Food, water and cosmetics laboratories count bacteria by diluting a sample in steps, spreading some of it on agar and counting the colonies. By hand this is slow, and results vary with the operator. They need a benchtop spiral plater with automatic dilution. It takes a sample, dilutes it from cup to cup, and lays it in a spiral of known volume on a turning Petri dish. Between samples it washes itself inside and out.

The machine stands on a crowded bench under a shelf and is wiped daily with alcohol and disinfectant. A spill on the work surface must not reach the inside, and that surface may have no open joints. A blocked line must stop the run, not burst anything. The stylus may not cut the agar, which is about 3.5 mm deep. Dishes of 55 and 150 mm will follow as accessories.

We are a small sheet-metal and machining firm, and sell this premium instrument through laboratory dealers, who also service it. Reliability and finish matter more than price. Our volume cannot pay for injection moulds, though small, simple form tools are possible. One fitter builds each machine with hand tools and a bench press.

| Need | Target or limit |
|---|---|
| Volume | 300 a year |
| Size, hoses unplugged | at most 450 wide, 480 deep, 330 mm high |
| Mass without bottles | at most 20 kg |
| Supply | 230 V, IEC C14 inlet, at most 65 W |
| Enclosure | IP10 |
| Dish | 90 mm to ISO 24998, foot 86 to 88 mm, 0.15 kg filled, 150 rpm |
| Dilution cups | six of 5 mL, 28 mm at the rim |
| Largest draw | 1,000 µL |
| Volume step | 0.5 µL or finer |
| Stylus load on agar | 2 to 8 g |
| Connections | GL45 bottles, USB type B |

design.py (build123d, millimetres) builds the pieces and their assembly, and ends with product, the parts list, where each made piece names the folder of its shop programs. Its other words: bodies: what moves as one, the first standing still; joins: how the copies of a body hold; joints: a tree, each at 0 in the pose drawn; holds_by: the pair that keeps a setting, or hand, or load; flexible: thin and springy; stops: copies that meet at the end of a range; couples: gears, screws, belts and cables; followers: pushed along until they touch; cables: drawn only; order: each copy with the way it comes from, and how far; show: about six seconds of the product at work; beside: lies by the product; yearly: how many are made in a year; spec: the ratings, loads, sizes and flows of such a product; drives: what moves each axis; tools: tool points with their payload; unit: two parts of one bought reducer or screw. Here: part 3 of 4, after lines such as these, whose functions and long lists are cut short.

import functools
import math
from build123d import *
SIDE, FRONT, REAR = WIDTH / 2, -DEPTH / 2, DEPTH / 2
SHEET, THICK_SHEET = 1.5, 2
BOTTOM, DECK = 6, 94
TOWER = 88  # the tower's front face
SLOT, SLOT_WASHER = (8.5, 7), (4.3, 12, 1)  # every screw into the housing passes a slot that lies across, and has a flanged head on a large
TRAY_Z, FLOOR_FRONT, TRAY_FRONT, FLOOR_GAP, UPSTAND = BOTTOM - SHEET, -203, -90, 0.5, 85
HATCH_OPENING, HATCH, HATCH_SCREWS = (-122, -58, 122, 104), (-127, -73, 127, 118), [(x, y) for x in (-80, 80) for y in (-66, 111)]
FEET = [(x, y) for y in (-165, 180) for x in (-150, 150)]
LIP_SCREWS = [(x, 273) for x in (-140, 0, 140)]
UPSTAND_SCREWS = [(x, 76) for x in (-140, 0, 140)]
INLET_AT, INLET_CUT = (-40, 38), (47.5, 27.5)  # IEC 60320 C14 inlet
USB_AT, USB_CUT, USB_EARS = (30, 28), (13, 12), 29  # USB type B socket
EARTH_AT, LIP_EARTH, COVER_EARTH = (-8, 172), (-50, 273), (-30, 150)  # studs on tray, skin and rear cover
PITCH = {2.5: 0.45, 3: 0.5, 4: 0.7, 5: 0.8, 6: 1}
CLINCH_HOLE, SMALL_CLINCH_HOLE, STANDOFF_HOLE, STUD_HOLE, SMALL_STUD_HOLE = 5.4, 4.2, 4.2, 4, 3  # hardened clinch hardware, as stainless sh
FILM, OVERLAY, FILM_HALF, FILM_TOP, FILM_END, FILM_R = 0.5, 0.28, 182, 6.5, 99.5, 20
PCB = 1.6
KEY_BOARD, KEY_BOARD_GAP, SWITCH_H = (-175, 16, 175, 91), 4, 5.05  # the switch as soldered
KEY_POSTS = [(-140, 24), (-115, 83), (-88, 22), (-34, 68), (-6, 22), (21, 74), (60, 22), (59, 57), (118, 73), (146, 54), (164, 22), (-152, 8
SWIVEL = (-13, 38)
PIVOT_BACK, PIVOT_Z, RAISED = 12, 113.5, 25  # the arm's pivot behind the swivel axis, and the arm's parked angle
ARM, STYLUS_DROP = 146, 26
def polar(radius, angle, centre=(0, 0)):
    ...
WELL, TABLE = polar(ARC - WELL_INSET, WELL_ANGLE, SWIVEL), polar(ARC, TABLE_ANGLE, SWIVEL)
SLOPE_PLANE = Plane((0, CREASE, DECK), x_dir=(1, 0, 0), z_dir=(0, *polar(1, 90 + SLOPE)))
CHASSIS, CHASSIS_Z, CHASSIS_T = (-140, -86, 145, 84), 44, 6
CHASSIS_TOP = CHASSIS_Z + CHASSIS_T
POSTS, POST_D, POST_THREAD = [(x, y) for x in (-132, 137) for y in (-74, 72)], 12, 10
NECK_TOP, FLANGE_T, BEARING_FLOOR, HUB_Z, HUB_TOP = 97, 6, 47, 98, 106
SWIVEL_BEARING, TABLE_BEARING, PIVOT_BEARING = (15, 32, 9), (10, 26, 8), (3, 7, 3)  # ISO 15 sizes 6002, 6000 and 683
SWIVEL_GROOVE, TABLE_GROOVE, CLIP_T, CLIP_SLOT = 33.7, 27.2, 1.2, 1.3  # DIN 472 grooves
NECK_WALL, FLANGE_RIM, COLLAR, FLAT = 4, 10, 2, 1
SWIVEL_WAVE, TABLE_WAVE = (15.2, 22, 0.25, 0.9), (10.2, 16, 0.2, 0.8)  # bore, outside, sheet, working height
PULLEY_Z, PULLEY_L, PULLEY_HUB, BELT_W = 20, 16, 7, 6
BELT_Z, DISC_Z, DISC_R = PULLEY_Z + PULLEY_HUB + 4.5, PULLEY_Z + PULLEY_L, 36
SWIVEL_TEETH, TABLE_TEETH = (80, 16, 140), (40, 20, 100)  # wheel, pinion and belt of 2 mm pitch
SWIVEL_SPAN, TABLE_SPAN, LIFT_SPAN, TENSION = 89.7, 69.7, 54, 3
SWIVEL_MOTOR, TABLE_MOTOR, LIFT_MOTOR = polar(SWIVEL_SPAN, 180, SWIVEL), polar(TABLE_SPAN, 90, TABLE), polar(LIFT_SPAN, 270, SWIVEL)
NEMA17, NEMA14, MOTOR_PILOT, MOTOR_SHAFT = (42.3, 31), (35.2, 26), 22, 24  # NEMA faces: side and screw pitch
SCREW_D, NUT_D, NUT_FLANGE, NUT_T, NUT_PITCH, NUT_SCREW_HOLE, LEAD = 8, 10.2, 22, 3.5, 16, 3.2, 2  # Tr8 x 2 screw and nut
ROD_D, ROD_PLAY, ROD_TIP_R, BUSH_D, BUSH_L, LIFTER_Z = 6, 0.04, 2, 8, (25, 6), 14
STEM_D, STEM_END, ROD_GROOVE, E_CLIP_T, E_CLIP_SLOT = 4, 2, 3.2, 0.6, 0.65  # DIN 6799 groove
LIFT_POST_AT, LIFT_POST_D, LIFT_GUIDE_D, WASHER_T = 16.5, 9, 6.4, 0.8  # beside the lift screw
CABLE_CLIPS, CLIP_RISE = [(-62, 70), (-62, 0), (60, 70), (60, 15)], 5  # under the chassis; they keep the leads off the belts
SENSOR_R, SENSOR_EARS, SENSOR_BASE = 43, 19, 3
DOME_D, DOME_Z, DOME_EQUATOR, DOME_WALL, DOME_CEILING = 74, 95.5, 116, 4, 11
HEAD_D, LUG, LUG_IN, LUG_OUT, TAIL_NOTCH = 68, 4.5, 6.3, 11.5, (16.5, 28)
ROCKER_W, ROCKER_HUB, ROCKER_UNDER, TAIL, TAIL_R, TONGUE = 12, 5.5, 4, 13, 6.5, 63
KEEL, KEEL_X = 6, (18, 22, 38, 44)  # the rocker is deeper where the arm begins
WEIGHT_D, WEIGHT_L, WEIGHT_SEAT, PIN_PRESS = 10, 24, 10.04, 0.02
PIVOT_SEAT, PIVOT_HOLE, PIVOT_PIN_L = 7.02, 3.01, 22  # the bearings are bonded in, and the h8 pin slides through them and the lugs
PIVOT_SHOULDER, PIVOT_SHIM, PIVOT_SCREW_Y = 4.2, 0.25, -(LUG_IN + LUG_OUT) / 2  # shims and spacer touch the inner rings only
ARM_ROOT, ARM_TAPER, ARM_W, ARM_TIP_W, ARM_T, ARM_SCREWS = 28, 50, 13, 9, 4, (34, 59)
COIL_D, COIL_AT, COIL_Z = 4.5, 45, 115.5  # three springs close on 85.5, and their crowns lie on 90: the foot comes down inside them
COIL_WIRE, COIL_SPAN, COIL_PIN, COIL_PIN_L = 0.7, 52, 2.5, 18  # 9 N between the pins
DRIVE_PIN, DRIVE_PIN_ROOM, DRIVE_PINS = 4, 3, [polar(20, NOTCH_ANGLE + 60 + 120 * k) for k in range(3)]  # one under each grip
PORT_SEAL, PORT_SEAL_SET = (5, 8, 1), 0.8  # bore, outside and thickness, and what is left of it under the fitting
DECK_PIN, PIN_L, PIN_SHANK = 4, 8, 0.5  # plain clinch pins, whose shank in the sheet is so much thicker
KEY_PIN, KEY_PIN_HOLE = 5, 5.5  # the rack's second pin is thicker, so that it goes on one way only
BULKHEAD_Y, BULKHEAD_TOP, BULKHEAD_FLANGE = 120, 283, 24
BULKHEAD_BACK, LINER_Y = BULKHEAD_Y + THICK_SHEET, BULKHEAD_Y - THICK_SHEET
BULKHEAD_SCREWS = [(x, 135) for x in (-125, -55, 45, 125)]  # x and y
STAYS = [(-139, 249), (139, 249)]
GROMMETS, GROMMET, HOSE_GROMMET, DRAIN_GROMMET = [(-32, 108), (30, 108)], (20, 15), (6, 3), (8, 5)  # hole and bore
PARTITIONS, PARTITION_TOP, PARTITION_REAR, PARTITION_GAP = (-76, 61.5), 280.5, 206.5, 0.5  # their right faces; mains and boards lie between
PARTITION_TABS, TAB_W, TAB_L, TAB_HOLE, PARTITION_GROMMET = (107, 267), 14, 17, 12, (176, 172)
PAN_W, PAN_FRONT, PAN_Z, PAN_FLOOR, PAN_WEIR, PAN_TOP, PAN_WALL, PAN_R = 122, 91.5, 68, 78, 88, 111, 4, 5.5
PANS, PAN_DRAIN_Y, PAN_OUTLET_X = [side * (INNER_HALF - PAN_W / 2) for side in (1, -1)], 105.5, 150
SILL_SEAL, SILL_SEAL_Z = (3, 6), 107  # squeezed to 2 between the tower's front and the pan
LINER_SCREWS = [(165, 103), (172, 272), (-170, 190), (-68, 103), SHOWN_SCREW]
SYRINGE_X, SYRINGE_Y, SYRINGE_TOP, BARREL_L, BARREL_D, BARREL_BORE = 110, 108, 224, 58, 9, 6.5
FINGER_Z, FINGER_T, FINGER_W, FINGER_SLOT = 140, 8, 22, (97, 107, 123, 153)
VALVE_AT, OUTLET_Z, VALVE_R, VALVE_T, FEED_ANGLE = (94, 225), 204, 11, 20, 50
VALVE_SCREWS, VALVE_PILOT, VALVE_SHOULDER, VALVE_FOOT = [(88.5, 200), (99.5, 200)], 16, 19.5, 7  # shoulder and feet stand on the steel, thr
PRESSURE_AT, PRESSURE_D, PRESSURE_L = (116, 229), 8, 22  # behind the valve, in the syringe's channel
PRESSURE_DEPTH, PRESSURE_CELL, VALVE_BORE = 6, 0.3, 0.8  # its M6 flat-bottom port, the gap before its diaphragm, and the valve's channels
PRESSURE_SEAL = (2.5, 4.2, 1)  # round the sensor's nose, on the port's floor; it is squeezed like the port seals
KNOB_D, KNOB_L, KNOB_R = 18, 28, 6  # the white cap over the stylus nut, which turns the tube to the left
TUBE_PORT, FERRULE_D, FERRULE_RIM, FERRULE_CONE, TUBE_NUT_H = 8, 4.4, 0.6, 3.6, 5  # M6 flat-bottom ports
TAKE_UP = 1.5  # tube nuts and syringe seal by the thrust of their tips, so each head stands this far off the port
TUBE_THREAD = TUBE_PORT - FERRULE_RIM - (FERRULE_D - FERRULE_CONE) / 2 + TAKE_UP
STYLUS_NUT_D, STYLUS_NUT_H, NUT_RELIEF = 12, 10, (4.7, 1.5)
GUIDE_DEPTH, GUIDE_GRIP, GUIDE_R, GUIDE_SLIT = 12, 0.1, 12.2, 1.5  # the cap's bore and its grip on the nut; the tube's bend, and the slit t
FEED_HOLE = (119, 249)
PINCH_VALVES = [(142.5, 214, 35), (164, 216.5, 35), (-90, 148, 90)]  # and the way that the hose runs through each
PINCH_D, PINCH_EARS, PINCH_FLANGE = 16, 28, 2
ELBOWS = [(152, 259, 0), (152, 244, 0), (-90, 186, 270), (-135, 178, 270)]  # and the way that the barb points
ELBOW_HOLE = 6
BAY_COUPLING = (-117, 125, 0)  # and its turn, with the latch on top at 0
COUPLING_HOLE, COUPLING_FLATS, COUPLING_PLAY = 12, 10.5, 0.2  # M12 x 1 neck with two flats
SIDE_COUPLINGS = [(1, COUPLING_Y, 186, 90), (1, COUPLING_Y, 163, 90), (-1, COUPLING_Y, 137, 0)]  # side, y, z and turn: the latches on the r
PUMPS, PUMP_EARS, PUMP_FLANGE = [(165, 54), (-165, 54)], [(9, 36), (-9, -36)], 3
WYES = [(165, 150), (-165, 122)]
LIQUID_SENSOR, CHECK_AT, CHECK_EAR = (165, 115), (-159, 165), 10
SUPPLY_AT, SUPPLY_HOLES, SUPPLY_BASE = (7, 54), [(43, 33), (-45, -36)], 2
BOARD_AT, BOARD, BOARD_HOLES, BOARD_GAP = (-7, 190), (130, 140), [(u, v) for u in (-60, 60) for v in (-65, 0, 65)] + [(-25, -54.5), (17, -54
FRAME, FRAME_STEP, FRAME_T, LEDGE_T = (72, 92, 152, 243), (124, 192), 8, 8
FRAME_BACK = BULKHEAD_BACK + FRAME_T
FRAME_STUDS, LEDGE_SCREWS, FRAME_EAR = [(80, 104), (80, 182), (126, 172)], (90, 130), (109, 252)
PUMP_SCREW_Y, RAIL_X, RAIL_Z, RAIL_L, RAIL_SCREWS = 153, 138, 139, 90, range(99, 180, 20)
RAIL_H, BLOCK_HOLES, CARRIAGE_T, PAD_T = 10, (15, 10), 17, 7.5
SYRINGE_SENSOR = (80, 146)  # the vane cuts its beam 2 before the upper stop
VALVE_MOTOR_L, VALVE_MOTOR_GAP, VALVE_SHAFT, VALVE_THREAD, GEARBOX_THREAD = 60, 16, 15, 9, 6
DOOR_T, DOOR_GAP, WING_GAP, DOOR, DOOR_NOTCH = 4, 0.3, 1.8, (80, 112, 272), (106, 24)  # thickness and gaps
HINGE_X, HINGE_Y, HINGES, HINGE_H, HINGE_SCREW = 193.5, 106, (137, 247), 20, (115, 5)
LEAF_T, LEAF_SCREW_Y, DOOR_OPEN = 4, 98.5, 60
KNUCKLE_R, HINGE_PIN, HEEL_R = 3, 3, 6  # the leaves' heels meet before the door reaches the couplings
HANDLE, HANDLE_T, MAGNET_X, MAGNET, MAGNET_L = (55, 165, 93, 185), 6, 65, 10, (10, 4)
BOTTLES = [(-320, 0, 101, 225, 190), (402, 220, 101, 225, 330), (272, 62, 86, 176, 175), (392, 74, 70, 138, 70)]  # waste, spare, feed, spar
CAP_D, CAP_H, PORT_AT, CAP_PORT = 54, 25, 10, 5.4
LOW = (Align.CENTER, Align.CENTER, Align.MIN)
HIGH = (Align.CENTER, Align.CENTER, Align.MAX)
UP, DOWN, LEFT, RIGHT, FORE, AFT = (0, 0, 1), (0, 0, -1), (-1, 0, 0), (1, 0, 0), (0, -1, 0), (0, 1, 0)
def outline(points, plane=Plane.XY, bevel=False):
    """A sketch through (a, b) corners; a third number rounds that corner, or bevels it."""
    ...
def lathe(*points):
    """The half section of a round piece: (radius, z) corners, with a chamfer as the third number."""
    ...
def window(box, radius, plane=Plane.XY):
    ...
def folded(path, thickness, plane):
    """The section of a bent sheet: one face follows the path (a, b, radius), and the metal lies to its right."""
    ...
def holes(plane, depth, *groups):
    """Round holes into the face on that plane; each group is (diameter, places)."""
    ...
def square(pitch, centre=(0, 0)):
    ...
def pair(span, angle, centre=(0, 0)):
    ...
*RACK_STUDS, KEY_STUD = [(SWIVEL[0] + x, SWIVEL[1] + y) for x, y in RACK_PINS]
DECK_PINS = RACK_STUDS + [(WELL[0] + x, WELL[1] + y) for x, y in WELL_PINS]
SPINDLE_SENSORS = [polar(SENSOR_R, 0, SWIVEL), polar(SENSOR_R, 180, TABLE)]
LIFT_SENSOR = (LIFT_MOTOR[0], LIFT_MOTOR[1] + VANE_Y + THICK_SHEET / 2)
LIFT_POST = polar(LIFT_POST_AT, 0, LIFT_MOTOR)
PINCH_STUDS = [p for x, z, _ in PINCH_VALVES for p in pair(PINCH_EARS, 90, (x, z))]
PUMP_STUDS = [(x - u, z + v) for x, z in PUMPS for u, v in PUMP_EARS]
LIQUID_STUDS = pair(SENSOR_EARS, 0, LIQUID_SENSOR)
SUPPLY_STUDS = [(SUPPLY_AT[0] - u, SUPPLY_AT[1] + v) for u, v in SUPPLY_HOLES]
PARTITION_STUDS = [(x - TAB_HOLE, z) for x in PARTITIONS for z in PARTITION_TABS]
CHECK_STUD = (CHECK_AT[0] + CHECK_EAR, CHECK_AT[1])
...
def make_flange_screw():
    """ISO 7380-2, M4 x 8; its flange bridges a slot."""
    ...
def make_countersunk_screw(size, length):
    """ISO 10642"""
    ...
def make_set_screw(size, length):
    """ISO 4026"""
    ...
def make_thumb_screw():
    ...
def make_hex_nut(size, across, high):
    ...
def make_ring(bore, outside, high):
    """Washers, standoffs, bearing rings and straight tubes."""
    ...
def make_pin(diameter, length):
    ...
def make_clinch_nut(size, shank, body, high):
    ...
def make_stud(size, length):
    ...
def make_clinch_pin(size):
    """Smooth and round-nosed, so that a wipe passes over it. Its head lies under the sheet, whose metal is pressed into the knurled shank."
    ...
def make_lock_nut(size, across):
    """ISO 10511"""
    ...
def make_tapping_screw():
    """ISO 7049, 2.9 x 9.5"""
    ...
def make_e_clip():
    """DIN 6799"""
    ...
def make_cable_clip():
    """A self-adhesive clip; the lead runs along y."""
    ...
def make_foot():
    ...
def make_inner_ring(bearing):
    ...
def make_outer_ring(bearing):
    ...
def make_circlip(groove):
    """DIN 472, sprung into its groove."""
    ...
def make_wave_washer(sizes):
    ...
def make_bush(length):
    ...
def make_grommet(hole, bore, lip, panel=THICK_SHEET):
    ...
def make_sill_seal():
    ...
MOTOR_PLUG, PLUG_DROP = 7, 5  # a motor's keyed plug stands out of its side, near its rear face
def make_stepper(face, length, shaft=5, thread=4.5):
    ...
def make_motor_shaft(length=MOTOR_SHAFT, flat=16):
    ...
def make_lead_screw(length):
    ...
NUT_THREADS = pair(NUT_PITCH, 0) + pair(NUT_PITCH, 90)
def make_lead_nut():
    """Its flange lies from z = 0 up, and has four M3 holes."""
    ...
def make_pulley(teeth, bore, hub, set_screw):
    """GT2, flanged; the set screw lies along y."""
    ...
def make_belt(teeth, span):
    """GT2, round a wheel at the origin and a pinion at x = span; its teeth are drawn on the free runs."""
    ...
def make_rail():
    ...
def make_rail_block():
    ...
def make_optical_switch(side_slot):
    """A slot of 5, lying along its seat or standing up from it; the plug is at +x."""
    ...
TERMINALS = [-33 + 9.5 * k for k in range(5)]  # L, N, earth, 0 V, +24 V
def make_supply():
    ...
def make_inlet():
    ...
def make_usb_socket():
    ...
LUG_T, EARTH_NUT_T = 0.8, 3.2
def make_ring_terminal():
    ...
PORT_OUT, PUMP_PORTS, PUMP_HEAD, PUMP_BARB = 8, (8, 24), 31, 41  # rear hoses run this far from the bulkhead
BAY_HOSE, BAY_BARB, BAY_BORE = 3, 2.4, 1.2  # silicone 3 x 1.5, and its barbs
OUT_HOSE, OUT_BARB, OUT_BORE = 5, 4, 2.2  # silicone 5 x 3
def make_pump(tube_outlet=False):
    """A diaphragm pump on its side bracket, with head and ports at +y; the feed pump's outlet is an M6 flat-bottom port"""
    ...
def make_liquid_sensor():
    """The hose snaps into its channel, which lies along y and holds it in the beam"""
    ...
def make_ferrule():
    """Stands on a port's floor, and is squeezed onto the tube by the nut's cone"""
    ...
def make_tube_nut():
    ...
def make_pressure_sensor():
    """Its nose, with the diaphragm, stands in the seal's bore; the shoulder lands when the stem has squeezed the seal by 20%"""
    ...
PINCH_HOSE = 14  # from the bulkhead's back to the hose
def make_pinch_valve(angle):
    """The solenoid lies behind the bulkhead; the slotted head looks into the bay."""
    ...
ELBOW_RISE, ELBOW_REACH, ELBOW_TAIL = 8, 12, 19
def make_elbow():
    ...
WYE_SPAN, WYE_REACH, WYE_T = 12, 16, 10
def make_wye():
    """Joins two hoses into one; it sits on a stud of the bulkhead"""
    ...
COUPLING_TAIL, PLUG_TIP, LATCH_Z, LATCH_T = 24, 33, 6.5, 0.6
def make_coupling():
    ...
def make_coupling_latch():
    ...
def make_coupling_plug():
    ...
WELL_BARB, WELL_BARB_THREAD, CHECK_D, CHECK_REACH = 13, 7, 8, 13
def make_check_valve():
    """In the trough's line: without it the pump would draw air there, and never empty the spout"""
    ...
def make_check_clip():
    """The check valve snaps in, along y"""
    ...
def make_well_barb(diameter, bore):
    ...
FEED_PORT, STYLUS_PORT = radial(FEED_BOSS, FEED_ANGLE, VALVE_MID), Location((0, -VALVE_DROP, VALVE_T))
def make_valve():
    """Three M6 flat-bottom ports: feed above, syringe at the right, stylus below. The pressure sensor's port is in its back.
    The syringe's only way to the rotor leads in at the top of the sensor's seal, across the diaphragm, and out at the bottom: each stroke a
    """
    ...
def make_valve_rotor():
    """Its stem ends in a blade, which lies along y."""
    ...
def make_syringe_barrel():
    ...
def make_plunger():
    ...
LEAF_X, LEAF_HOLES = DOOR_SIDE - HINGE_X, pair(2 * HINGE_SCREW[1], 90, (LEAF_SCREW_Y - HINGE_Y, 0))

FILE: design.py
def make_hinge_leaf(fixed):
    """The pin stands on the z axis; the fixed leaf lies on the cheek, the other on the door. Each has a heel, and the heels meet when the door is open."""
    way = 1 if fixed else -1
    with BuildPart() as leaf:
        extrude(outline([(0.3, 0), polar(KNUCKLE_R, way * DOOR_OPEN / 2), polar(HEEL_R, way * DOOR_OPEN / 2), (LEAF_X + LEAF_T, way * 5.5), (0.3, way * 5.5)]), amount=HINGE_H / 2, both=True)
        Cylinder(KNUCKLE_R + 0.2, HINGE_H, mode=Mode.SUBTRACT)
        if fixed:
            extrude(window((SIDE - HINGE_X, 3.2, 0.5, 14), 0.5), amount=HINGE_H / 2, both=True)
            with Locations((0, 0, 7), (0, 0, -7)):
                Cylinder(KNUCKLE_R, 6)
                Box(2, 4, 6, align=(Align.MAX, Align.MIN, Align.CENTER))
            Cylinder(HINGE_PIN / 2, HINGE_H)
            add(holes(Plane.YZ.offset(0.5), HINGE_X + 0.5 - SIDE, (3.2, pair(2 * HINGE_SCREW[1], 90, (HINGE_SCREW[0] - HINGE_Y, 0)))), mode=Mode.SUBTRACT)
        else:
            extrude(window((LEAF_X, -12, LEAF_X + LEAF_T, -3.2), 0.5), amount=HINGE_H / 2, both=True)
            Cylinder(KNUCKLE_R, 7.8)
            Box(2, 4, 7.8, align=(Align.MIN, Align.MAX, Align.CENTER))
            Hole(HINGE_PIN / 2 + 0.04)
            add(holes(Plane.YZ.offset(LEAF_X + LEAF_T), LEAF_T, (2.5, LEAF_HOLES)), mode=Mode.SUBTRACT)
    return leaf.part


def make_magnet(high):
    with BuildPart() as magnet:
        with BuildSketch():
            RectangleRounded(MAGNET, MAGNET, 1.5)
        extrude(amount=high)
    return magnet.part


def make_bottle(diameter, height):
    """ISO 4796 laboratory bottle with a GL45 neck."""
    wall = [(0, 0), (diameter / 2, 0, 10), (diameter / 2, height - 42 - (diameter - 42) * 0.7, diameter / 3), (21, height - 42, 12), (21, height)]
    with BuildPart() as bottle:
        revolve(folded(wall[::-1], 3, Plane.XZ))
        with Locations((0, 0, height)):
            Cylinder(22.5, 18, align=HIGH)
            Cylinder(18, 18, align=HIGH, mode=Mode.SUBTRACT)
    return bottle.part


def make_cap():
    """Seats on the neck at z = 0; one port takes the hose, the other the vent."""
    with BuildPart() as cap:
        revolve(lathe((0, 0), (22.5, 0), (22.5, 4 - CAP_H), (CAP_D / 2 + 1, 4 - CAP_H), (CAP_D / 2 + 1, 8 - CAP_H), (CAP_D / 2 - 1, 8 - CAP_H), (CAP_D / 2 - 1, 4, 1.5), (0, 4)))
        with BuildSketch(Plane.XY.offset(8 - CAP_H)):
            with PolarLocations(CAP_D / 2 - 1, 30):
                Circle(1.3)
        extrude(amount=CAP_H - 6)
        with Locations((PORT_AT, 0, 4)):
            Cylinder(10, 30, align=LOW)
        chamfer(cap.faces().sort_by(Axis.Z)[-1].edges(), 1)
        with Locations((PORT_AT, 0, 0), (-PORT_AT, 0, 0)):
            Hole(CAP_PORT / 2)
    return cap.part


def make_vent_nut():
    with BuildPart() as nut:
        revolve(lathe((2.7, 0), (8, 0), (8, 20, 1), (2.7, 20)))
    return nut.part


def make_vent_filter():
    """A 25 mm PTFE disc filter on its stem."""
    with BuildPart() as disc:
        revolve(lathe((1.2, 10), (2.7, 10), (2.7, 48), (15, 50), (15, 54), (3.5, 56), (3.5, 65), (1.2, 65)))
    return disc.part


# Places


def from_above(x, y, z, turn=0):
    return Location((x, y, z), (0, 0, turn))


def from_below(x, y, z, turn=0):
    return Location((x, y, z), (180, 0, turn))


def from_front(at, y, turn=0):
    return Location((at[0], y, at[1]), (90, 0, turn))


def from_rear(at, y, turn=0):
    return Location((at[0], y, at[1]), (-90, 0, turn))


def from_side(side, y, z, out=0):
    return Plane((side * (SIDE + out), y, z), x_dir=(0, side, 0), z_dir=(side, 0, 0)).location


def slope_at(x, down, out):
    return SLOPE_PLANE.location * Location((x, -down, out))


AT_HOME = Location((0, 0, 0))
SLOT_SEATS = [from_below(*at, TRAY_Z) for at in FLOOR_SCREWS] + [from_rear(at, REAR + SHEET) for at in LIP_SCREWS]
AT_SWIVEL, AT_TABLE = from_above(*SWIVEL, 0), from_above(*TABLE, 0)
PIVOT = (SWIVEL[0] + PIVOT_BACK, SWIVEL[1], PIVOT_Z)
AT_ARM = from_above(*PIVOT, 180) * Rot(0, -RAISED, 0)
AT_WELL, AT_CHECK = from_above(*WELL, DECK), from_above(CHECK_AT[0], BULKHEAD_BACK + PORT_OUT, CHECK_AT[1])
AT_RAIL = Plane((RAIL_X, FRAME_BACK, RAIL_Z), x_dir=(0, 0, 1), z_dir=(0, 1, 0)).location
AT_SYRINGE = from_above(SYRINGE_X, SYRINGE_Y, SYRINGE_TOP)
AT_SYRINGE_MOTOR = from_above(SYRINGE_X, PUMP_SCREW_Y, FRAME[1] - LEDGE_T, 180)
AT_LIFT_MOTOR = from_below(*LIFT_MOTOR, CHASSIS_TOP, -90)
AT_VALVE, AT_COUPLER, AT_VALVE_MOTOR = from_front(VALVE_AT, LINER_Y), from_front(VALVE_AT, FRAME_BACK), from_front(VALVE_AT, FRAME_BACK + VALVE_MOTOR_GAP, 90)
AT_LIQUID, AT_PRESSURE = from_rear(LIQUID_SENSOR, BULKHEAD_BACK), from_rear(PRESSURE_AT, LINER_Y)
TUBE_PORTS = [AT_VALVE * STYLUS_PORT, AT_VALVE * FEED_PORT, from_above(PUMPS[0][0], BULKHEAD_BACK + PUMP_PORTS[1], PUMPS[0][1] + PUMP_HEAD)]
AT_INLET, AT_SUPPLY = from_rear(INLET_AT, REAR), from_rear(SUPPLY_AT, BULKHEAD_BACK, 180)
AT_BOARD = from_rear(BOARD_AT, BULKHEAD_Y + BOARD_GAP, 180)
BELT_MOTORS = [from_below(*at, CHASSIS_TOP) for at in (SWIVEL_MOTOR, TABLE_MOTOR)]
PINIONS = [from_below(*at, 2 * BELT_Z - PULLEY_Z, 180) for at in (SWIVEL_MOTOR, TABLE_MOTOR)]
SIDE_SWITCHES = [from_below(*SPINDLE_SENSORS[0], CHASSIS_Z), from_below(*SPINDLE_SENSORS[1], CHASSIS_Z, 180), from_rear(SYRINGE_SENSOR, FRAME_BACK, 180), from_rear(VALVE_SENSOR, FRAME_BACK, -90)]
FORK_SWITCH = from_below(*LIFT_SENSOR, CHASSIS_Z, 180)
COUPLINGS = [from_side(*at) * Rot(0, 0, turn) for *at, turn in SIDE_COUPLINGS] + [from_front(BAY_COUPLING, LINER_Y, BAY_COUPLING[2])]
COUPLING_WALLS = [SHEET] * 3 + [2 * THICK_SHEET]
ELBOW_PLACES = [from_front(at, LINER_Y, at[2]) for at in ELBOWS]
SEAL_SEATS = [AT_WELL * seat for seat in WELL_SEATS] + [from_below(x, PAN_DRAIN_Y, PAN_Z) for x in PANS]
BARBS = [at * from_above(0, 0, PORT_SEAL_SET, 30) for at in SEAL_SEATS]  # trough, spout, and the two pans
CAPS = [from_above(x, y, height, turn) for x, y, _, height, turn in BOTTLES]
VENTED = (0, 1, 3)
SPARE_PLUGS = [Location((310, 203, 285), (0, 90, 0)), Location((338, 40, 199), (0, 108, 0))]  # on the hoses of the spare bottles
UNIT_SEATS = [(PINCH_STUDS, PINCH_FLANGE), (PUMP_STUDS, PUMP_FLANGE), (LIQUID_STUDS, SENSOR_BASE), (SUPPLY_STUDS, SUPPLY_BASE), (PARTITION_STUDS + [CHECK_STUD], THICK_SHEET), (WYES, WYE_T)]
LUGS = [from_above(*EARTH_AT, BOTTOM + LUG_T * k + EARTH_NUT_T * (k > 0), turn) for k, turn in enumerate((180, 220, 90, 45))]  # the inlet's lug has a nut of its own
LUGS += [from_front(LIP_EARTH, REAR - SHEET, -90), from_front(COVER_EARTH, REAR, 90)]


def set_screw_at(place, z, flat, length):
    """A set screw along y, its tip on a shaft's flat."""
    return place * from_rear((0, z), flat + length)


if __name__ == "__main__":
    button = {(d, length): make_button_screw(d, length) for d, length in ((2.5, 6), (2.5, 8), (3, 5), (3, 6), (3, 8), (3, 10), (4, 6), (4, 8), (4, 40))}

    cap = {(d, length): make_cap_screw(d, length) for d, length in ((3, 8), (3, 10), (3, 12), (3, 20), (3, 25), (4, 12), (4, 16))}
    clinch_nut, small_clinch_nut = make_clinch_nut(4, CLINCH_HOLE, 7.9, 2), make_clinch_nut(3, SMALL_CLINCH_HOLE, 6.3, 1.5)
    stud = {size: make_stud(*size) for size in ((3, 10), (3, 18), (4, 10), (4, 15), (4, 18))}
    lock_nut = {3: make_lock_nut(3, 5.5), 4: make_lock_nut(4, 7)}
    foot, grommet, cable_clip = make_foot(), make_grommet(*GROMMET, 2.5), make_cable_clip()
    slot_washer, flange_screw, deck_pin = make_ring(*SLOT_WASHER), make_flange_screw(), make_clinch_pin(DECK_PIN)
    key_standoff, board_standoff = make_ring(3, STANDOFF_HOLE, KEY_BOARD_GAP), make_ring(3, STANDOFF_HOLE, BOARD_GAP)
    chassis_post, stay, belt_motor, motor_shaft, lead_nut = make_chassis_post(), make_stay(), make_stepper(NEMA17, 40), make_motor_shaft(), make_lead_nut()
    outer, inner = ({size: make(size) for size in (SWIVEL_BEARING, TABLE_BEARING, PIVOT_BEARING)} for make in (make_outer_ring, make_inner_ring))
    side_switch, pinion_screw, wheel_screw, hub_screw = make_optical_switch(True), make_set_screw(3, 4), make_set_screw(4, 6), make_set_screw(4, 8)
    feed_valve, elbow, elbow_nut, wye = make_pinch_valve(PINCH_VALVES[0][2]), make_elbow(), make_hex_nut(ELBOW_HOLE, 9, 3), make_wye()
    coupling, latch, plug, coupling_nut = make_coupling(), make_coupling_latch(), make_coupling_plug(), make_hex_nut(COUPLING_HOLE, 15, 3)
    fixed_leaf, door_leaf, lug = make_hinge_leaf(True), make_hinge_leaf(False), make_ring_terminal()
    partition, drip_pan, sill_seal, pan_screw, drain_grommet = make_partition(), make_drip_pan(), make_sill_seal(), make_tapping_screw(), make_grommet(*DRAIN_GROMMET, 1.5, SHEET)
    grip_spring, spring_pin, drive_pin, shim = make_grip_spring(), make_pin(COIL_PIN, COIL_PIN_L), make_pin(DRIVE_PIN, 10), make_ring(PIVOT_BEARING[0], PIVOT_SHOULDER, PIVOT_SHIM)
    wide_barb, port_seal, ferrule, tube_nut, motor_spacer = make_well_barb(OUT_BARB, OUT_BORE), make_ring(*PORT_SEAL), make_ferrule(), make_tube_nut(), make_ring(3.2, 6, VALVE_MOTOR_GAP)
    large_bottle, bottle_cap, vent_nut, vent_filter = make_bottle(*BOTTLES[0][2:4]), make_cap(), make_vent_nut(), make_vent_filter()
    pivot_bearings = [from_front(PIVOT[::2], y) for y in (PIVOT[1] + ROCKER_W / 2, PIVOT[1] - ROCKER_W / 2 + PIVOT_BEARING[2])]
    assembly = Compound(children=[
        AT_HOME * make_skin(),  # Skin-1
        AT_HOME * make_right_cheek(),  # Right cheek-1
        AT_HOME * make_left_cheek(),  # Left cheek-1
        AT_HOME * make_tray(),  # Tray-1
        from_above(0, 0, TRAY_Z) * make_front_floor(),  # Front floor-1
        from_above(0, 0, TRAY_Z - SHEET) * make_hatch(),  # Hatch-1
        *[from_above(*at, BOTTOM) * small_clinch_nut for at in HATCH_SCREWS],  # Hatch nut
        *[from_below(*at, TRAY_Z - SHEET) * button[3, 6] for at in HATCH_SCREWS],  # Hatch screw
        from_front((0, 0), REAR + SHEET) * make_rear_cover(),  # Rear cover-1
        AT_HOME * make_bulkhead(),  # Bulkhead-1
        AT_HOME * make_pump_liner(),  # Pump liner-1
        AT_HOME * make_drain_liner(),  # Drain liner-1
        *[from_above(x, 0, 0) * partition for x in PARTITIONS],  # Partition
        *[from_above(x, 0, 0) * drip_pan for x in PANS],  # Drip pan
        *[from_rear(at, BULKHEAD_BACK) * pan_screw for at in PAN_FIXINGS],  # Pan screw
        *[from_above(x, TOWER + SHEET, SILL_SEAL_Z) * sill_seal for x in PANS],  # Sill seal
        *[from_above(*at, BOTTOM) * drain_grommet for at in PAN_OUTLETS],  # Drain grommet
        *[from_above(*at, BOTTOM + SHEET) * clinch_nut for at in FLOOR_SCREWS],  # Clinch nut
        *[from_front(at, REAR - SHEET) * clinch_nut for at in LIP_SCREWS + UPSTAND_SCREWS],  # Clinch nut
        *[from_above(*at, BOTTOM + THICK_SHEET) * clinch_nut for at in BULKHEAD_SCREWS],  # Clinch nut
        *[from_below(*at, TRAY_Z) * button[4, 6] for at in BULKHEAD_SCREWS],  # Tray screw
        *[from_rear(at, REAR + SHEET) * button[4, 8] for at in COVER_SCREWS],  # Cover screw
        *[at * slot_washer for at in SLOT_SEATS],  # Housing washer
        *[at * Pos(0, 0, SLOT_WASHER[2]) * flange_screw for at in SLOT_SEATS],  # Housing screw
        *[from_above(*at, TRAY_Z) * foot for at in FEET],  # Foot
        *[from_above(*at, DECK - SHEET) * deck_pin for at in DECK_PINS],  # Deck pin
        from_above(*KEY_STUD, DECK - SHEET) * make_clinch_pin(KEY_PIN),  # Key pin-1
        *[from_rear(at, BULKHEAD_BACK) * stay for at in STAYS],  # Stay
        *[from_front(at, BULKHEAD_Y) * button[4, 8] for at in STAYS],  # Stay screw
        *[from_rear(at, BULKHEAD_BACK) * small_clinch_nut for at in LINER_SCREWS],  # Liner nut
        *[from_front(at, LINER_Y) * button[3, 6] for at in LINER_SCREWS],  # Liner screw
        *[from_front(at, BULKHEAD_Y) * grommet for at in GROMMETS],  # Grommet
        *[from_side(1, *PARTITION_GROMMET, x - SIDE) * grommet for x in PARTITIONS],  # Grommet
        from_front(FEED_HOLE, BULKHEAD_Y) * make_grommet(*HOSE_GROMMET, 1.5),  # Hose grommet-1
        slope_at(0, 0, 0) * make_window_film(),  # Window film-1
        slope_at(0, 0, FILM) * make_keypad(),  # Keypad-1
        slope_at(0, 0, -KEY_BOARD_GAP - PCB) * make_key_board(),  # Key board-1
        *[slope_at(*at, 0) * Rot(180, 0, 0) * key_standoff for at in KEY_POSTS],  # Key standoff
        *[slope_at(*at, -KEY_BOARD_GAP - PCB) * Rot(180, 0, 0) * button[3, 5] for at in KEY_POSTS],  # Key board screw
        from_above(0, 0, CHASSIS_Z) * make_chassis(),  # Chassis-1
        *[from_above(*at, BOTTOM) * chassis_post for at in POSTS],  # Chassis post
        *[from_above(*at, CHASSIS_TOP) * cap[4, 12] for at in POSTS],  # Chassis screw
        *[from_below(*at, TRAY_Z) * button[4, 8] for at in POSTS],  # Post screw
        AT_SWIVEL * make_swivel_housing(),  # Swivel housing-1
        AT_TABLE * make_table_housing(),  # Table housing-1
        *[from_above(*at, CHASSIS_TOP + FLANGE_T) * cap[4, 12] for at in FLANGE_SCREWS],  # Flange screw
        *[from_above(*SWIVEL, z) * outer[SWIVEL_BEARING] for z in (BEARING_FLOOR, DECK - SWIVEL_BEARING[2])],  # Swivel bearing outer
        *[from_above(*SWIVEL, z) * inner[SWIVEL_BEARING] for z in (BEARING_FLOOR, DECK - SWIVEL_BEARING[2])],  # Swivel bearing inner
        *[from_above(*TABLE, z) * outer[TABLE_BEARING] for z in (BEARING_FLOOR, DECK - TABLE_BEARING[2])],  # Table bearing outer
        *[from_above(*TABLE, z) * inner[TABLE_BEARING] for z in (BEARING_FLOOR, DECK - TABLE_BEARING[2])],  # Table bearing inner
        AT_SWIVEL * make_swivel_spacer(),  # Swivel spacer-1
        AT_TABLE * make_table_spacer(),  # Table spacer-1
        from_above(*SWIVEL, DECK) * make_circlip(SWIVEL_GROOVE),  # Swivel circlip-1
        from_above(*TABLE, DECK) * make_circlip(TABLE_GROOVE),  # Table circlip-1
        AT_SWIVEL * make_hollow_shaft(),  # Hollow shaft-1
        AT_TABLE * make_table_spindle(),  # Table spindle-1
        AT_SWIVEL * make_swivel_sleeve(),  # Swivel sleeve-1
        AT_TABLE * make_table_sleeve(),  # Table sleeve-1
        from_above(*SWIVEL, DISC_Z + SHEET) * make_wave_washer(SWIVEL_WAVE),  # Swivel wave washer-1
        from_above(*TABLE, DISC_Z + SHEET) * make_wave_washer(TABLE_WAVE),  # Table wave washer-1
        from_above(*SWIVEL, DISC_Z) * make_swivel_disc(),  # Swivel disc-1
        from_above(*TABLE, DISC_Z) * make_table_disc(),  # Table disc-1
        from_above(*SWIVEL, PULLEY_Z) * make_pulley(SWIVEL_TEETH[0], SWIVEL_BEARING[0], 28, 4),  # Swivel wheel-1
        from_above(*TABLE, PULLEY_Z) * make_pulley(TABLE_TEETH[0], TABLE_BEARING[0], 22, 4),  # Table wheel-1
        *[set_screw_at(at, PULLEY_Z + PULLEY_HUB / 2, size[0] / 2 - FLAT, 6) * wheel_screw for at, size in ((AT_SWIVEL, SWIVEL_BEARING), (AT_TABLE, TABLE_BEARING))],  # Wheel screw
        *[at * belt_motor for at in BELT_MOTORS],  # Belt motor
        *[at * Rot(0, 0, 180) * motor_shaft for at in BELT_MOTORS],  # Belt motor shaft
        PINIONS[0] * make_pulley(SWIVEL_TEETH[1], 5, 13, 3),  # Swivel pinion-1
        PINIONS[1] * make_pulley(TABLE_TEETH[1], 5, 16, 3),  # Table pinion-1
        *[set_screw_at(at, PULLEY_HUB / 2, 2, 4) * pinion_screw for at in PINIONS],  # Pinion screw
        from_above(*SWIVEL, BELT_Z, 180) * make_belt(SWIVEL_TEETH, SWIVEL_SPAN),  # Swivel belt-1
        from_above(*TABLE, BELT_Z, 90) * make_belt(TABLE_TEETH, TABLE_SPAN),  # Table belt-1
        *[from_below(*at, CHASSIS_Z) * cap[3, 10] for motor in (SWIVEL_MOTOR, TABLE_MOTOR, LIFT_MOTOR) for at in square(NEMA17[1], motor)],  # Motor screw
        AT_LIFT_MOTOR * make_stepper(NEMA17, 34, SCREW_D),  # Lift motor-1
        AT_LIFT_MOTOR * make_lead_screw(40),  # Lift screw-1
        from_above(*LIFT_MOTOR, LIFTER_Z + THICK_SHEET) * lead_nut,  # Lift nut-1
        from_above(*LIFT_MOTOR, LIFTER_Z) * make_lifter(),  # Lifter-1
        *[from_below(*at, LIFTER_Z) * button[3, 6] for at in pair(NUT_PITCH, 90, LIFT_MOTOR)],  # Lifter screw
        from_above(*LIFT_POST, 0) * make_lift_post(),  # Lift post-1
        from_below(*LIFT_POST, LIFT_STOPS[0]) * make_ring(4.3, 9, WASHER_T),  # Stop washer-1
        from_below(*LIFT_POST, LIFT_STOPS[0] - WASHER_T) * button[4, 40],  # Lift post screw-1
        AT_SWIVEL * make_push_rod(),  # Push rod-1
        from_above(*SWIVEL, LIFTER_Z + THICK_SHEET) * make_relief_spring(),  # Relief spring-1
        from_above(*SWIVEL, LIFTER_Z - E_CLIP_T) * make_e_clip(),  # Rod clip-1
        from_below(*SWIVEL, SHAFT_Z[0]) * make_bush(BUSH_L[0]),  # Lower bush-1
        from_above(*SWIVEL, SHAFT_Z[1]) * make_bush(BUSH_L[1]),  # Upper bush-1
        *[from_below(*at, CHASSIS_Z) * cable_clip for at in CABLE_CLIPS],  # Cable clip
        *[at * side_switch for at in SIDE_SWITCHES],  # Home switch
        FORK_SWITCH * make_optical_switch(False),  # Fork switch-1
        AT_LIQUID * make_liquid_sensor(),  # Liquid sensor-1
        *[at * from_above(*ear, SENSOR_BASE) * button[3, 8] for at in (*SIDE_SWITCHES, FORK_SWITCH) for ear in pair(SENSOR_EARS, 90)],  # Switch screw
        from_above(*SWIVEL, DECK) * make_swivel_seal(),  # Swivel seal-1
        from_above(*TABLE, DECK) * make_table_seal(),  # Table seal-1
        AT_SWIVEL * make_head(),  # Head-1
        AT_SWIVEL * make_dome(),  # Dome-1
        AT_SWIVEL * radial(DOME_D / 2 - 0.1, DOME_SCREW_ANGLE, SET_SCREW_Z) * make_countersunk_screw(3, 8),  # Dome screw-1
        *[set_screw_at(at, SET_SCREW_Z, size[0] / 2 - FLAT, 8) * hub_screw for at, size in ((AT_SWIVEL, SWIVEL_BEARING), (AT_TABLE, TABLE_BEARING))],  # Hub screw
        from_front(PIVOT[::2], PIVOT[1] + PIVOT_PIN_L / 2) * make_pin(PIVOT_BEARING[0], PIVOT_PIN_L),  # Pivot pin-1
        AT_SWIVEL * from_above(PIVOT_BACK, PIVOT_SCREW_Y, PIVOT_Z + LUG) * make_set_screw(2.5, 3),  # Pivot screw-1
        from_front(PIVOT[::2], PIVOT[1]) * make_pivot_spacer(),  # Pivot spacer-1
        *[from_front(PIVOT[::2], y) * shim for y in (PIVOT[1] + ROCKER_W / 2 + PIVOT_SHIM, PIVOT[1] - ROCKER_W / 2)],  # Pivot shim
        *[at * outer[PIVOT_BEARING] for at in pivot_bearings],  # Pivot bearing outer
        *[at * inner[PIVOT_BEARING] for at in pivot_bearings],  # Pivot bearing inner
        AT_ARM * make_rocker(),  # Rocker-1
        AT_ARM * from_front((-TAIL, 0), WEIGHT_L / 2) * make_pin(WEIGHT_D, WEIGHT_L),  # Counterweight-1
        AT_ARM * make_arm(),  # Arm-1
        AT_ARM * from_below(ARM_SCREWS[0], 0, -KEEL) * button[2.5, 8],  # Keel screw-1
        AT_ARM * from_below(ARM_SCREWS[1], 0, -ROCKER_UNDER) * button[2.5, 6],  # Arm screw-1
        AT_ARM * from_above(ARM, 0, ARM_T / 2) * make_stylus_holder(),  # Stylus holder-1
        AT_ARM * from_above(ARM, 0, -STYLUS_DROP) * make_stylus(),  # Stylus-1
        AT_TABLE * make_table_hub(),  # Table hub-1
        *[AT_TABLE * from_above(*at, HUB_TOP - 7.5) * drive_pin for at in DRIVE_PINS],  # Drive pin
        AT_TABLE * make_dish_ring(),  # Dish ring-1
        *[AT_TABLE * from_above(*polar(COIL_AT, angle), COIL_Z, angle) * grip_spring for angle in GRIP_ANGLES],  # Grip spring
        *[AT_TABLE * from_below(*at, COIL_Z + COIL_D / 2) * spring_pin for at in COIL_PINS],  # Spring pin
        from_above(*SWIVEL, DECK) * make_rack(),  # Rack-1
        AT_WELL * make_well(),  # Well-1
        BARBS[0] * wide_barb,  # Trough barb-1
        BARBS[1] * make_well_barb(BAY_BARB, BAY_BORE),  # Spout barb-1
        *[at * wide_barb for at in BARBS[2:]],  # Pan barb
        *[at * port_seal for at in SEAL_SEATS],  # Port seal
        from_front((0, 0), BULKHEAD_BACK) * make_pump_frame(),  # Pump frame-1
        *[from_rear(at, BULKHEAD_Y) * stud[4, 18] for at in FRAME_STUDS],  # Frame stud
        *[from_rear(at, FRAME_BACK) * lock_nut[4] for at in FRAME_STUDS],  # Frame nut
        from_above(0, 0, FRAME[1]) * make_pump_ledge(),  # Pump ledge-1
        *[from_below(x, LEDGE_SCREW_Y, FRAME[1] - LEDGE_T) * cap[4, 16] for x in LEDGE_SCREWS],  # Ledge screw
        AT_RAIL * make_rail(),  # Rail-1
        AT_RAIL * from_above(FINGER_Z + CARRIAGE_T / 2 - RAIL_Z, 0, 0) * make_rail_block(),  # Rail block-1
        *[from_rear((RAIL_X, z), FRAME_BACK + 3) * cap[3, 8] for z in RAIL_SCREWS],  # Rail screw
        from_above(0, 0, FINGER_Z) * make_carriage(),  # Carriage-1
        *[from_rear((x, FINGER_Z + z), PAD_Y + PAD_T) * cap[3, 10] for x, z in BLOCK_SCREWS],  # Carriage screw
        AT_SYRINGE_MOTOR * make_stepper(NEMA17, 34, SCREW_D),  # Syringe motor-1
        AT_SYRINGE_MOTOR * make_lead_screw(100),  # Syringe screw-1
        from_above(SYRINGE_X, PUMP_SCREW_Y, FINGER_Z - NUT_T) * lead_nut,  # Syringe nut-1
        *[AT_SYRINGE_MOTOR * from_above(*at, LEDGE_T) * cap[3, 12] for at in square(NEMA17[1])],  # Syringe motor screw
        *[from_above(*at, FINGER_Z + CARRIAGE_T) * cap[3, 20] for at in pair(NUT_PITCH, 0, (SYRINGE_X, PUMP_SCREW_Y))],  # Nut screw
        AT_VALVE_MOTOR * make_stepper(NEMA14, VALVE_MOTOR_L, thread=GEARBOX_THREAD),  # Valve motor-1
        AT_COUPLER * Pos(0, 0, -VALVE_MOTOR_GAP) * make_motor_shaft(VALVE_SHAFT, VALVE_SHAFT - 2.5),  # Valve motor shaft-1
        AT_COUPLER * make_valve_coupler(),  # Valve coupler-1
        set_screw_at(AT_COUPLER, COUPLER_SCREW_Z, 2, 4) * pinion_screw,  # Coupler screw-1
        *[from_rear(at, FRAME_BACK) * motor_spacer for at in VALVE_MOTOR_SCREWS],  # Motor spacer
        *[from_front(at, BULKHEAD_BACK + COUNTERBORE[1]) * cap[3, 25] for at in VALVE_MOTOR_SCREWS],  # Valve motor screw
        AT_VALVE * make_valve(),  # Valve-1
        AT_VALVE * make_valve_rotor(),  # Valve rotor-1
        AT_PRESSURE * make_pressure_sensor(),  # Pressure sensor-1
        AT_PRESSURE * Pos(0, 0, -PRESSURE_DEPTH) * make_ring(*PRESSURE_SEAL),  # Sensor seal-1
        *[from_rear(at, FRAME_BACK) * cap[3, 20] for at in VALVE_SCREWS],  # Valve screw
        TUBE_PORTS[0] * Pos(0, 0, TAKE_UP) * make_stylus_nut(),  # Stylus nut-1
        TUBE_PORTS[0] * make_tube_guide(),  # Tube guide-1
        *[at * Pos(0, 0, TAKE_UP) * tube_nut for at in TUBE_PORTS[1:]],  # Tube nut
        *[at * Pos(0, 0, -TUBE_PORT) * ferrule for at in TUBE_PORTS],  # Ferrule
        AT_SYRINGE * make_syringe_barrel(),  # Syringe barrel-1
        AT_SYRINGE * make_plunger(),  # Plunger-1
        from_below(SYRINGE_X, SYRINGE_Y, FINGER_Z) * make_thumb_screw(),  # Thumb screw-1
        *[from_front(at, BULKHEAD_BACK) * feed_valve for at in PINCH_VALVES[:2]],  # Feed valve
        from_front(PINCH_VALVES[2], BULKHEAD_BACK) * make_pinch_valve(PINCH_VALVES[2][2]),  # Drain valve-1
        from_rear(PUMPS[0], BULKHEAD_BACK, 180) * make_pump(True),  # Feed pump-1
        from_rear(PUMPS[1], BULKHEAD_BACK, 180) * make_pump(),  # Pump-1
        *[from_rear(at, BULKHEAD_BACK, 180) * wye for at in WYES],  # Wye
        AT_CHECK * make_check_valve(),  # Check valve-1
        from_rear(CHECK_AT, BULKHEAD_BACK) * make_check_clip(),  # Check clip-1
        *[from_rear(at, BULKHEAD_Y) * stud[3, 10] for at in UNIT_STUDS],  # Unit stud
        *[from_rear(at, BULKHEAD_Y) * stud[3, 18] for at in WYES],  # Wye stud
        *[from_rear(at, BULKHEAD_BACK + seat, 90) * lock_nut[3] for places, seat in UNIT_SEATS for at in places],  # Unit nut
        *[at * elbow for at in ELBOW_PLACES],  # Elbow
        *[from_rear(at, BULKHEAD_BACK) * elbow_nut for at in ELBOWS],  # Elbow nut
        *[at * coupling for at in COUPLINGS],  # Coupling
        *[at * latch for at in COUPLINGS],  # Coupling latch
        *[at * plug for at in COUPLINGS],  # Coupling plug
        *[at * from_below(0, 0, -wall, 90) * coupling_nut for at, wall in zip(COUPLINGS, COUPLING_WALLS)],  # Coupling nut
        AT_SUPPLY * make_supply(),  # Supply-1
        AT_BOARD * make_main_board(),  # Main board-1
        *[from_rear(at, BULKHEAD_Y) * board_standoff for at in BOARD_POSTS],  # Board standoff
        *[from_rear(at, BULKHEAD_Y + BOARD_GAP + PCB) * button[3, 6] for at in BOARD_POSTS],  # Board screw
        AT_INLET * make_inlet(),  # Mains inlet-1
        from_front(USB_AT, REAR - SHEET) * make_usb_socket(),  # USB socket-1

        *[from_rear(at, REAR) * button[3, 6] for at in pair(USB_EARS, 0, USB_AT)],  # USB screw
        from_above(*EARTH_AT, TRAY_Z) * stud[4, 15],  # Earth stud-1
        *[at * from_above(0, 0, -SHEET) * stud[4, 10] for at in LUGS[4:]],  # Panel stud
        *[at * lug for at in LUGS],  # Earth lug
        LUGS[0] * from_above(0, 0, LUG_T) * make_hex_nut(4, 7, EARTH_NUT_T),  # Earth nut-1
        *[at * from_above(0, 0, LUG_T) * lock_nut[4] for at in LUGS[3:]],  # Earth lock nut
        AT_HOME * make_door(),  # Door-1
        from_front((0, 0), DOOR_FACE) * make_door_handle(),  # Door handle-1
        from_front((MAGNET_X, HANDLE_Z), TOWER) * make_magnet(MAGNET_L[0]),  # Door magnet-1
        from_rear((MAGNET_X, HANDLE_Z), TOWER + SHEET) * make_magnet(MAGNET_L[1]),  # Keeper magnet-1
        *[from_above(HINGE_X, HINGE_Y, z) * fixed_leaf for z in HINGES],  # Hinge
        *[from_above(HINGE_X, HINGE_Y, z) * door_leaf for z in HINGES],  # Hinge leaf
        *[from_side(1, y, z, HINGE_X + 0.5 - SIDE) * button[3, 10] for y, z in HINGE_SCREWS],  # Hinge screw
        *[from_side(1, y, z, WING_GAP) * Rot(180, 0, 0) * button[2.5, 8] for y, z in LEAF_SCREWS],  # Leaf screw
        *[from_side(1, y, z, -SHEET) * Rot(180, 0, 0) * small_clinch_nut for y, z in HINGE_SCREWS],  # Hinge nut
        *[from_above(*at[:2], 0) * large_bottle for at in BOTTLES[:2]],  # Large bottle
        from_above(*BOTTLES[2][:2], 0) * make_bottle(*BOTTLES[2][2:4]),  # Amber bottle-1
        from_above(*BOTTLES[3][:2], 0) * make_bottle(*BOTTLES[3][2:4]),  # Small bottle-1
        *[at * bottle_cap for at in CAPS],  # Bottle cap
        *[at * from_above(-PORT_AT, 0, 4) * vent_nut for at in CAPS],  # Vent nut
        *[CAPS[k] * from_above(-PORT_AT, 0, 4) * vent_filter for k in VENTED],  # Vent filter
        *[at * plug for at in SPARE_PLUGS],  # Spare plug
    ])


# The product

STAINLESS, HARD_STAINLESS, ALUMINIUM, ACETAL = "stainless steel 304", "stainless steel 420", "aluminium 6061-T6", "acetal (POM)"
CABLE_BEND = 3.2  # radius, in diameters
WHITE, CREAM, HOSE, EARTH = "white plastic", "#e6dfc4 plastic", "#dfe0d8 plastic", "#7ab82a plastic"


def made(material, finish, *names):
    return {name: {"folder": name.lower().replace(" ", "_"), "material": material, "finish": finish} for name in names}


def standard(size, *names):
    return {name: {"bought": size, "finish": "stainless steel"} for name in names}


def clinched(size, *names):
    """Hardened, so that it bites into stainless sheet."""
    return {name: {"bought": size, "material": HARD_STAINLESS, "finish": "stainless steel"} for name in names}


def unit(sold_as, material, finish, grams, *threads, **more):
    return {"bought": sold_as, "material": material, "finish": finish, "grams": grams, **({"threads": list(threads)} if threads else {}), **more}


def thread(size, start, end, pitch=None, male=False):
    return {"male": male, "d": size, "pitch": pitch or PITCH[size], "from": list(start), "to": list(end)}


def sunk(size, places, z0, z1):
    return [thread(size, (*at, z0), (*at, z1)) for at in places]


def pulley(teeth, bore, hub, set_screw, grams):
    return unit(f"flanged GT2 pulley with one set screw, {teeth} teeth, bore {bore}, {PULLEY_L} long", "aluminium", "aluminium", grams, thread(set_screw, (0, hub / 2, PULLEY_HUB / 2), (0, bore / 2, PULLEY_HUB / 2)))


def screw_stepper(name, length):
    sold_as = f"lead screw stepper motor 17 x 34, Tr8 x 2, {length} long, 24 V 1.3 A"
    return {f"{name} motor": unit(sold_as, "laminated steel", "black paint", 214, *sunk(3, square(NEMA17[1]), 0, -4.5)),
            f"{name} screw": unit(sold_as, STAINLESS, "ground steel", round(0.35 * length), thread(SCREW_D, (0, 0, 3), (0, 0, length), LEAD, True)),
            f"{name} nut": unit(sold_as, "brass", "brass", 14, thread(SCREW_D, (0, 0, -1.5), (0, 0, 13.5), LEAD), *sunk(3, NUT_THREADS, 0, NUT_T))}


def clinch_pin(size, grams):
    return unit(f"self-clinching pilot pin {size} x {PIN_L}, smooth with a round nose, knurled under its head, for stainless sheet", HARD_STAINLESS, "stainless steel", grams)


def well_fitting(hose):
    return unit(f"hose fitting M5 for {hose} mm hose", "PP", WHITE, 0.5, thread(5, (0, 0, 0), (0, 0, -WELL_BARB_THREAD), male=True))


def bottle(litres, finish, grams, height):
    return unit(f"laboratory bottle GL45, {litres} L", "glass", finish, grams, thread(45, (0, 0, height), (0, 0, height - 18), 4, True))


def copies(name, last=1, first=1):
    return [f"{name}-{k}" for k in range(first, last + 1)]


def ones(*names):
    return [f"{name}-1" for name in names]


def put(what, way=None, travel=None, **more):
    return {"put": [what] if isinstance(what, str) else what, **({"from": list(way), "travel": travel} if way else {}), **more}


def joined(how, holder, *others):
    return [[other, holder, how] for other in others]


def spot(place, x=0, y=0, z=0):
    return tuple((place * Location((x, y, z))).position)


def along(place, sign=1):
    return tuple(Plane(place).z_dir * sign)


def into_bottle(k, port=1):
    """Down through one of the cap's ports to the bottle's floor."""
    x, y, z = spot(CAPS[k], port * PORT_AT, 0, 36)
    return ((x, y, z), DOWN), ((x, y, z - 70), DOWN), ((x, y, 12), DOWN)


def on_plug(k):
    return [(spot(SPARE_PLUGS[k], z=out), along(SPARE_PLUGS[k])) for out in (PLUG_TIP - 8, PLUG_TIP + 3)]


def coil(k, z, start):
    """A spare hose is wound round its bottle's neck."""
    return [((*polar(38, start - 75 * step, BOTTLES[k][:2]), z + 1.6 * step), (*polar(1, start - 75 * step - 90), 0.03)) for step in range(6)]


def run(diameter, finish, *corners):
    """A lead or hose laid in straight runs, with a bend at each corner."""
    points = [Vector(*corner) for corner in corners]
    ways = [(b - a).normalized() for a, b in zip(points, points[1:])]
    through = [(points[0], ways[0])]
    for corner, before, after in zip(points[1:], ways, ways[1:]):
        reach = CABLE_BEND * diameter * math.tan(math.radians(before.get_angle(after)) / 2)
        through += [(corner - before * reach, before), (corner + after * reach, after)] if reach > 0.1 else []
    return arch(diameter, finish, *[("frame", at, way) for at, way in (*through, (points[-1], ways[-1]))])


def twin(*corners):
    """A red and a black wire side by side."""
    inside = range(1, len(corners) - 1)
    return [run(1.2, colour, *[(x + gap, y + gap * (k in inside), z + gap) for k, (x, y, z) in enumerate(corners)]) for colour, gap in (("red plastic", 0.7), ("black plastic", -0.7))]


def arch(diameter, finish, *points):
    """A hose that stands in a free curve through (body, point, direction)."""
    return {"d": diameter, "finish": finish, "through": [[body, [round(v, 2) for v in at], [round(v, 3) for v in Vector(*way).normalized()]] for body, at, way in points]}


def still(diameter, finish, *points):
    return arch(diameter, finish, *[("frame", at, way) for at, way in points])


def from_board(socket, y):
    """A lead leaves its keyed plug on the main board, and stands off to y."""
    x, top, z = spot(AT_BOARD, *socket, PCB + 10)
    return (x, top, z), (x, y, z)


def through_grommet(grommet, across, up, y, down_to):
    """Forward through the bulkhead from y, and down inside the tower's front."""
    x, z, ahead = GROMMETS[grommet][0] + 3.5 * across, GROMMETS[grommet][1] + 3.5 * up, BULKHEAD_Y - 18 - 4 * up
    return (x, y, z), (x, ahead, z), (x, ahead, down_to)


def through_partition(socket, back, up, start, end):
    """From the main board through a partition's grommet, where it runs level from x = start to end."""
    y, z = PARTITION_GROMMET[0] + 4 * back, PARTITION_GROMMET[1] + 4 * up
    return *from_board(socket, y), (start, y, z), (end, y, z)


def to_motor(place, face=NEMA17, length=34, lead=14):
    return [spot(place, 0, -face[0] / 2 - MOTOR_PLUG - out, PLUG_DROP - length) for out in (lead, 0)]


def to_switch(place, z=5, lead=12):
    return [spot(place, 9 + out, 0, z) for out in (lead, 0)]


def to_solenoid(at, y):
    return (at[0], y, at[1]), (at[0], BULKHEAD_BACK + 38, at[1])


def to_pump(at, y):
    return (at[0], y, at[1] - 25), (at[0], BULKHEAD_BACK + 30, at[1] - 25)


def to_terminal(k, lead):
    return [spot(AT_SUPPLY, 47.5 + out, TERMINALS[k], 12) for out in (lead, 0)]


def from_elbow(k, y):
    x, top, z = spot(ELBOW_PLACES[k], z=-ELBOW_TAIL)
    return (x, top, z), (x, y, z)


def to_wye(k, side, above):
    x, z = WYES[k]
    return [(x + side * WYE_SPAN / 2, BULKHEAD_BACK + PORT_OUT, z + WYE_REACH + up) for up in (above, 0)]


def pump_port(k, port, above=0):
    return PUMPS[k][0], BULKHEAD_BACK + PUMP_PORTS[port], PUMPS[k][1] + PUMP_BARB + above


def check_barb(out):
    return spot(AT_CHECK, z=out)


def pinched(k):
    x, z, angle = PINCH_VALVES[k]
    a, b = polar(1, angle)
    return [((x + out * a, BULKHEAD_BACK - PINCH_HOSE, z + out * b), (a, 0, b)) for out in (-5, 5)]


GUIDE_EXIT = math.degrees(math.acos(1 - KNOB_D / 2 / GUIDE_R))


def in_guide(angle):
    """The stylus tube on the floor of the cap's slit, where it has turned so far to the left."""
    x, z = polar(GUIDE_R, angle, (-GUIDE_R, GUIDE_DEPTH))
    return "frame", spot(TUBE_PORTS[0], x, 0, z), (*polar(1, 270 - angle), 0)


def elbow_barb(k):
    return spot(ELBOW_PLACES[k], ELBOW_REACH, 0, ELBOW_RISE)


def spindle_steps(name, shaft):
    return [put(f"{name} housing-1"), put([f"{name} bearing outer-1", f"{name} bearing inner-1"], UP, 60), put(f"{name} spacer-1", UP, 50),
            put([f"{name} bearing outer-2", f"{name} bearing inner-2"], UP, 20), put(f"{name} circlip-1", UP, 10), put(shaft, UP, 90)]


def pulley_steps(name, k):
    return [put(f"@{name.lower()} spindle", UP, 50), put(copies("Flange screw", 4 * k, 4 * k - 3), UP, 60), put(f"{name} sleeve-1", DOWN, 35), put(f"{name} wave washer-1", DOWN, 30),
            put(f"{name} disc-1", DOWN, 30), put(f"{name} wheel-1", DOWN, 25), put(f"Wheel screw-{k}", AFT, 140)]


def coupling_step(k):
    return put([f"{part}-{k}" for part in ("Coupling", "Coupling latch", "Coupling plug")], along(COUPLINGS[k - 1]), 60)


BELT_MOTOR, VALVE_MOTOR = "hybrid stepper motor with plug, 42 x 40, 24 V 1.7 A, 0.42 N m", f"stepper motor with 5:1 planetary gearbox and plug, 35 x {VALVE_MOTOR_L}, 24 V 1 A, 0.8 N m"
RAIL, VALVE, SYRINGE = f"profile rail and carriage miniature 9, standard, {RAIL_L} long, 1.86 kN", "rotary valve, 3 ports M6 and a flow-through sensor port M6, all flat-bottom, PEEK and ceramic, 8 bar", "glass syringe 1 mL, 30 mm stroke, M6 with a PTFE tip seal"
COUPLING, HINGE, CAP_KIT = "quick coupling 3 mm: panel socket M12 x 1 with two flats, thumb latch and hose plug", f"zinc hinge 26 x 20 with a stop at {DOOR_OPEN} degrees, one leaf tapped M2.5", "GL45 cap with two hose ports"
PINCH_VALVE = unit("solenoid pinch valve 24 V 4 W, normally closed, for 3 mm hose", "steel", "black plastic", 85)
SLOPE_OUT, SLOPE_IN = along(SLOPE_PLANE.location), along(SLOPE_PLANE.location, -1)
ARM_UP, ARM_DOWN, ARM_OUT = along(AT_ARM), along(AT_ARM, -1), Plane(AT_ARM).x_dir
LIFT_RANGE = [-21, 5]  # what the push rod's travel gives
BULKHEAD_STUDS = copies("Unit stud", len(UNIT_STUDS)) + copies("Wye stud", len(WYES)) + copies("Frame stud", len(FRAME_STUDS))

product = {
    "name": "Spiral plater with automatic dilution",
    "yearly": 300,
    "pieces": {
        **made(STAINLESS, "chrome", "Skin", "Right cheek", "Left cheek"),  # mirror polished
        **made(STAINLESS, "stainless steel", "Tray", "Front floor", "Hatch", "Rear cover", "Bulkhead", "Partition", "Relief spring", "Swivel disc", "Table disc", "Lifter"),
        **made("stainless steel 303", "stainless steel", "Hollow shaft", "Table spindle", "Push rod", "Lift post", "Swivel sleeve", "Table sleeve"),
        **made(ALUMINIUM, "aluminium", "Chassis", "Chassis post", "Stay", "Swivel housing", "Table housing", "Swivel spacer", "Table spacer", "Head", "Table hub", "Pump frame", "Pump ledge", "Carriage",
               "Pivot spacer", "Valve coupler"),
        **made(ALUMINIUM, "satin aluminium", "Dome", "Dish ring", "Door handle"),
        **made("aluminium 7075-T6", "black anodised aluminium", "Arm", "Rocker"),
        **made(ACETAL, WHITE, "Stylus holder", "Tube guide"),
        "Stylus nut": {"folder": "stylus_nut", "material": ACETAL, "finish": WHITE, "threads": [thread(6, (0, 0, -NUT_RELIEF[1]), (0, 0, -TUBE_THREAD), male=True)]},
        **made("PP", "#efe9d8 plastic", "Well"),  # PP bears the disinfectant
        **made("PP", WHITE, "Rack", "Pump liner", "Drain liner", "Drip pan"),
        "Keypad": {"folder": "keypad", "material": "PET", "finish": "#10b060 plastic", "flexible": True},
        **made("PET", "clear", "Window film", "Door"),
        **made("silicone", "grey rubber", "Swivel seal", "Table seal"),
        **made("FR4", "green plastic", "Main board", "Key board"),
        **clinched("CLINCH M4", "Clinch nut"),
        **clinched("CLINCH M3", "Hinge nut", "Hatch nut", "Liner nut"),
        **clinched("STUD M4x10", "Panel stud"),
        **clinched("STUD M4x15", "Earth stud"),
        **clinched("STUD M4x18", "Frame stud"),
        **clinched("STUD M3x10", "Unit stud"),
        **clinched("STUD M3x18", "Wye stud"),
        **clinched(f"STANDOFF M3x{KEY_BOARD_GAP}", "Key standoff"),
        **clinched(f"STANDOFF M3x{BOARD_GAP}", "Board standoff"),
        **standard("ISO7380 M2.5x6", "Arm screw"),
        **standard("ISO7380 M2.5x8", "Keel screw", "Leaf screw"),
        **standard("ISO7380 M3x5", "Key board screw"),
        **standard("ISO7380 M3x6", "Liner screw", "Hatch screw", "Board screw", "USB screw", "Lifter screw"),
        **standard("ISO7380 M3x8", "Switch screw"),
        **standard("ISO7380 M3x10", "Hinge screw"),
        **standard("ISO7380 M4x6", "Tray screw"),
        **standard("ISO7380 M4x8", "Cover screw", "Stay screw", "Post screw"),
        **standard("ISO7380 M4x40", "Lift post screw"),
        **standard("ISO4762 M3x8", "Rail screw"),
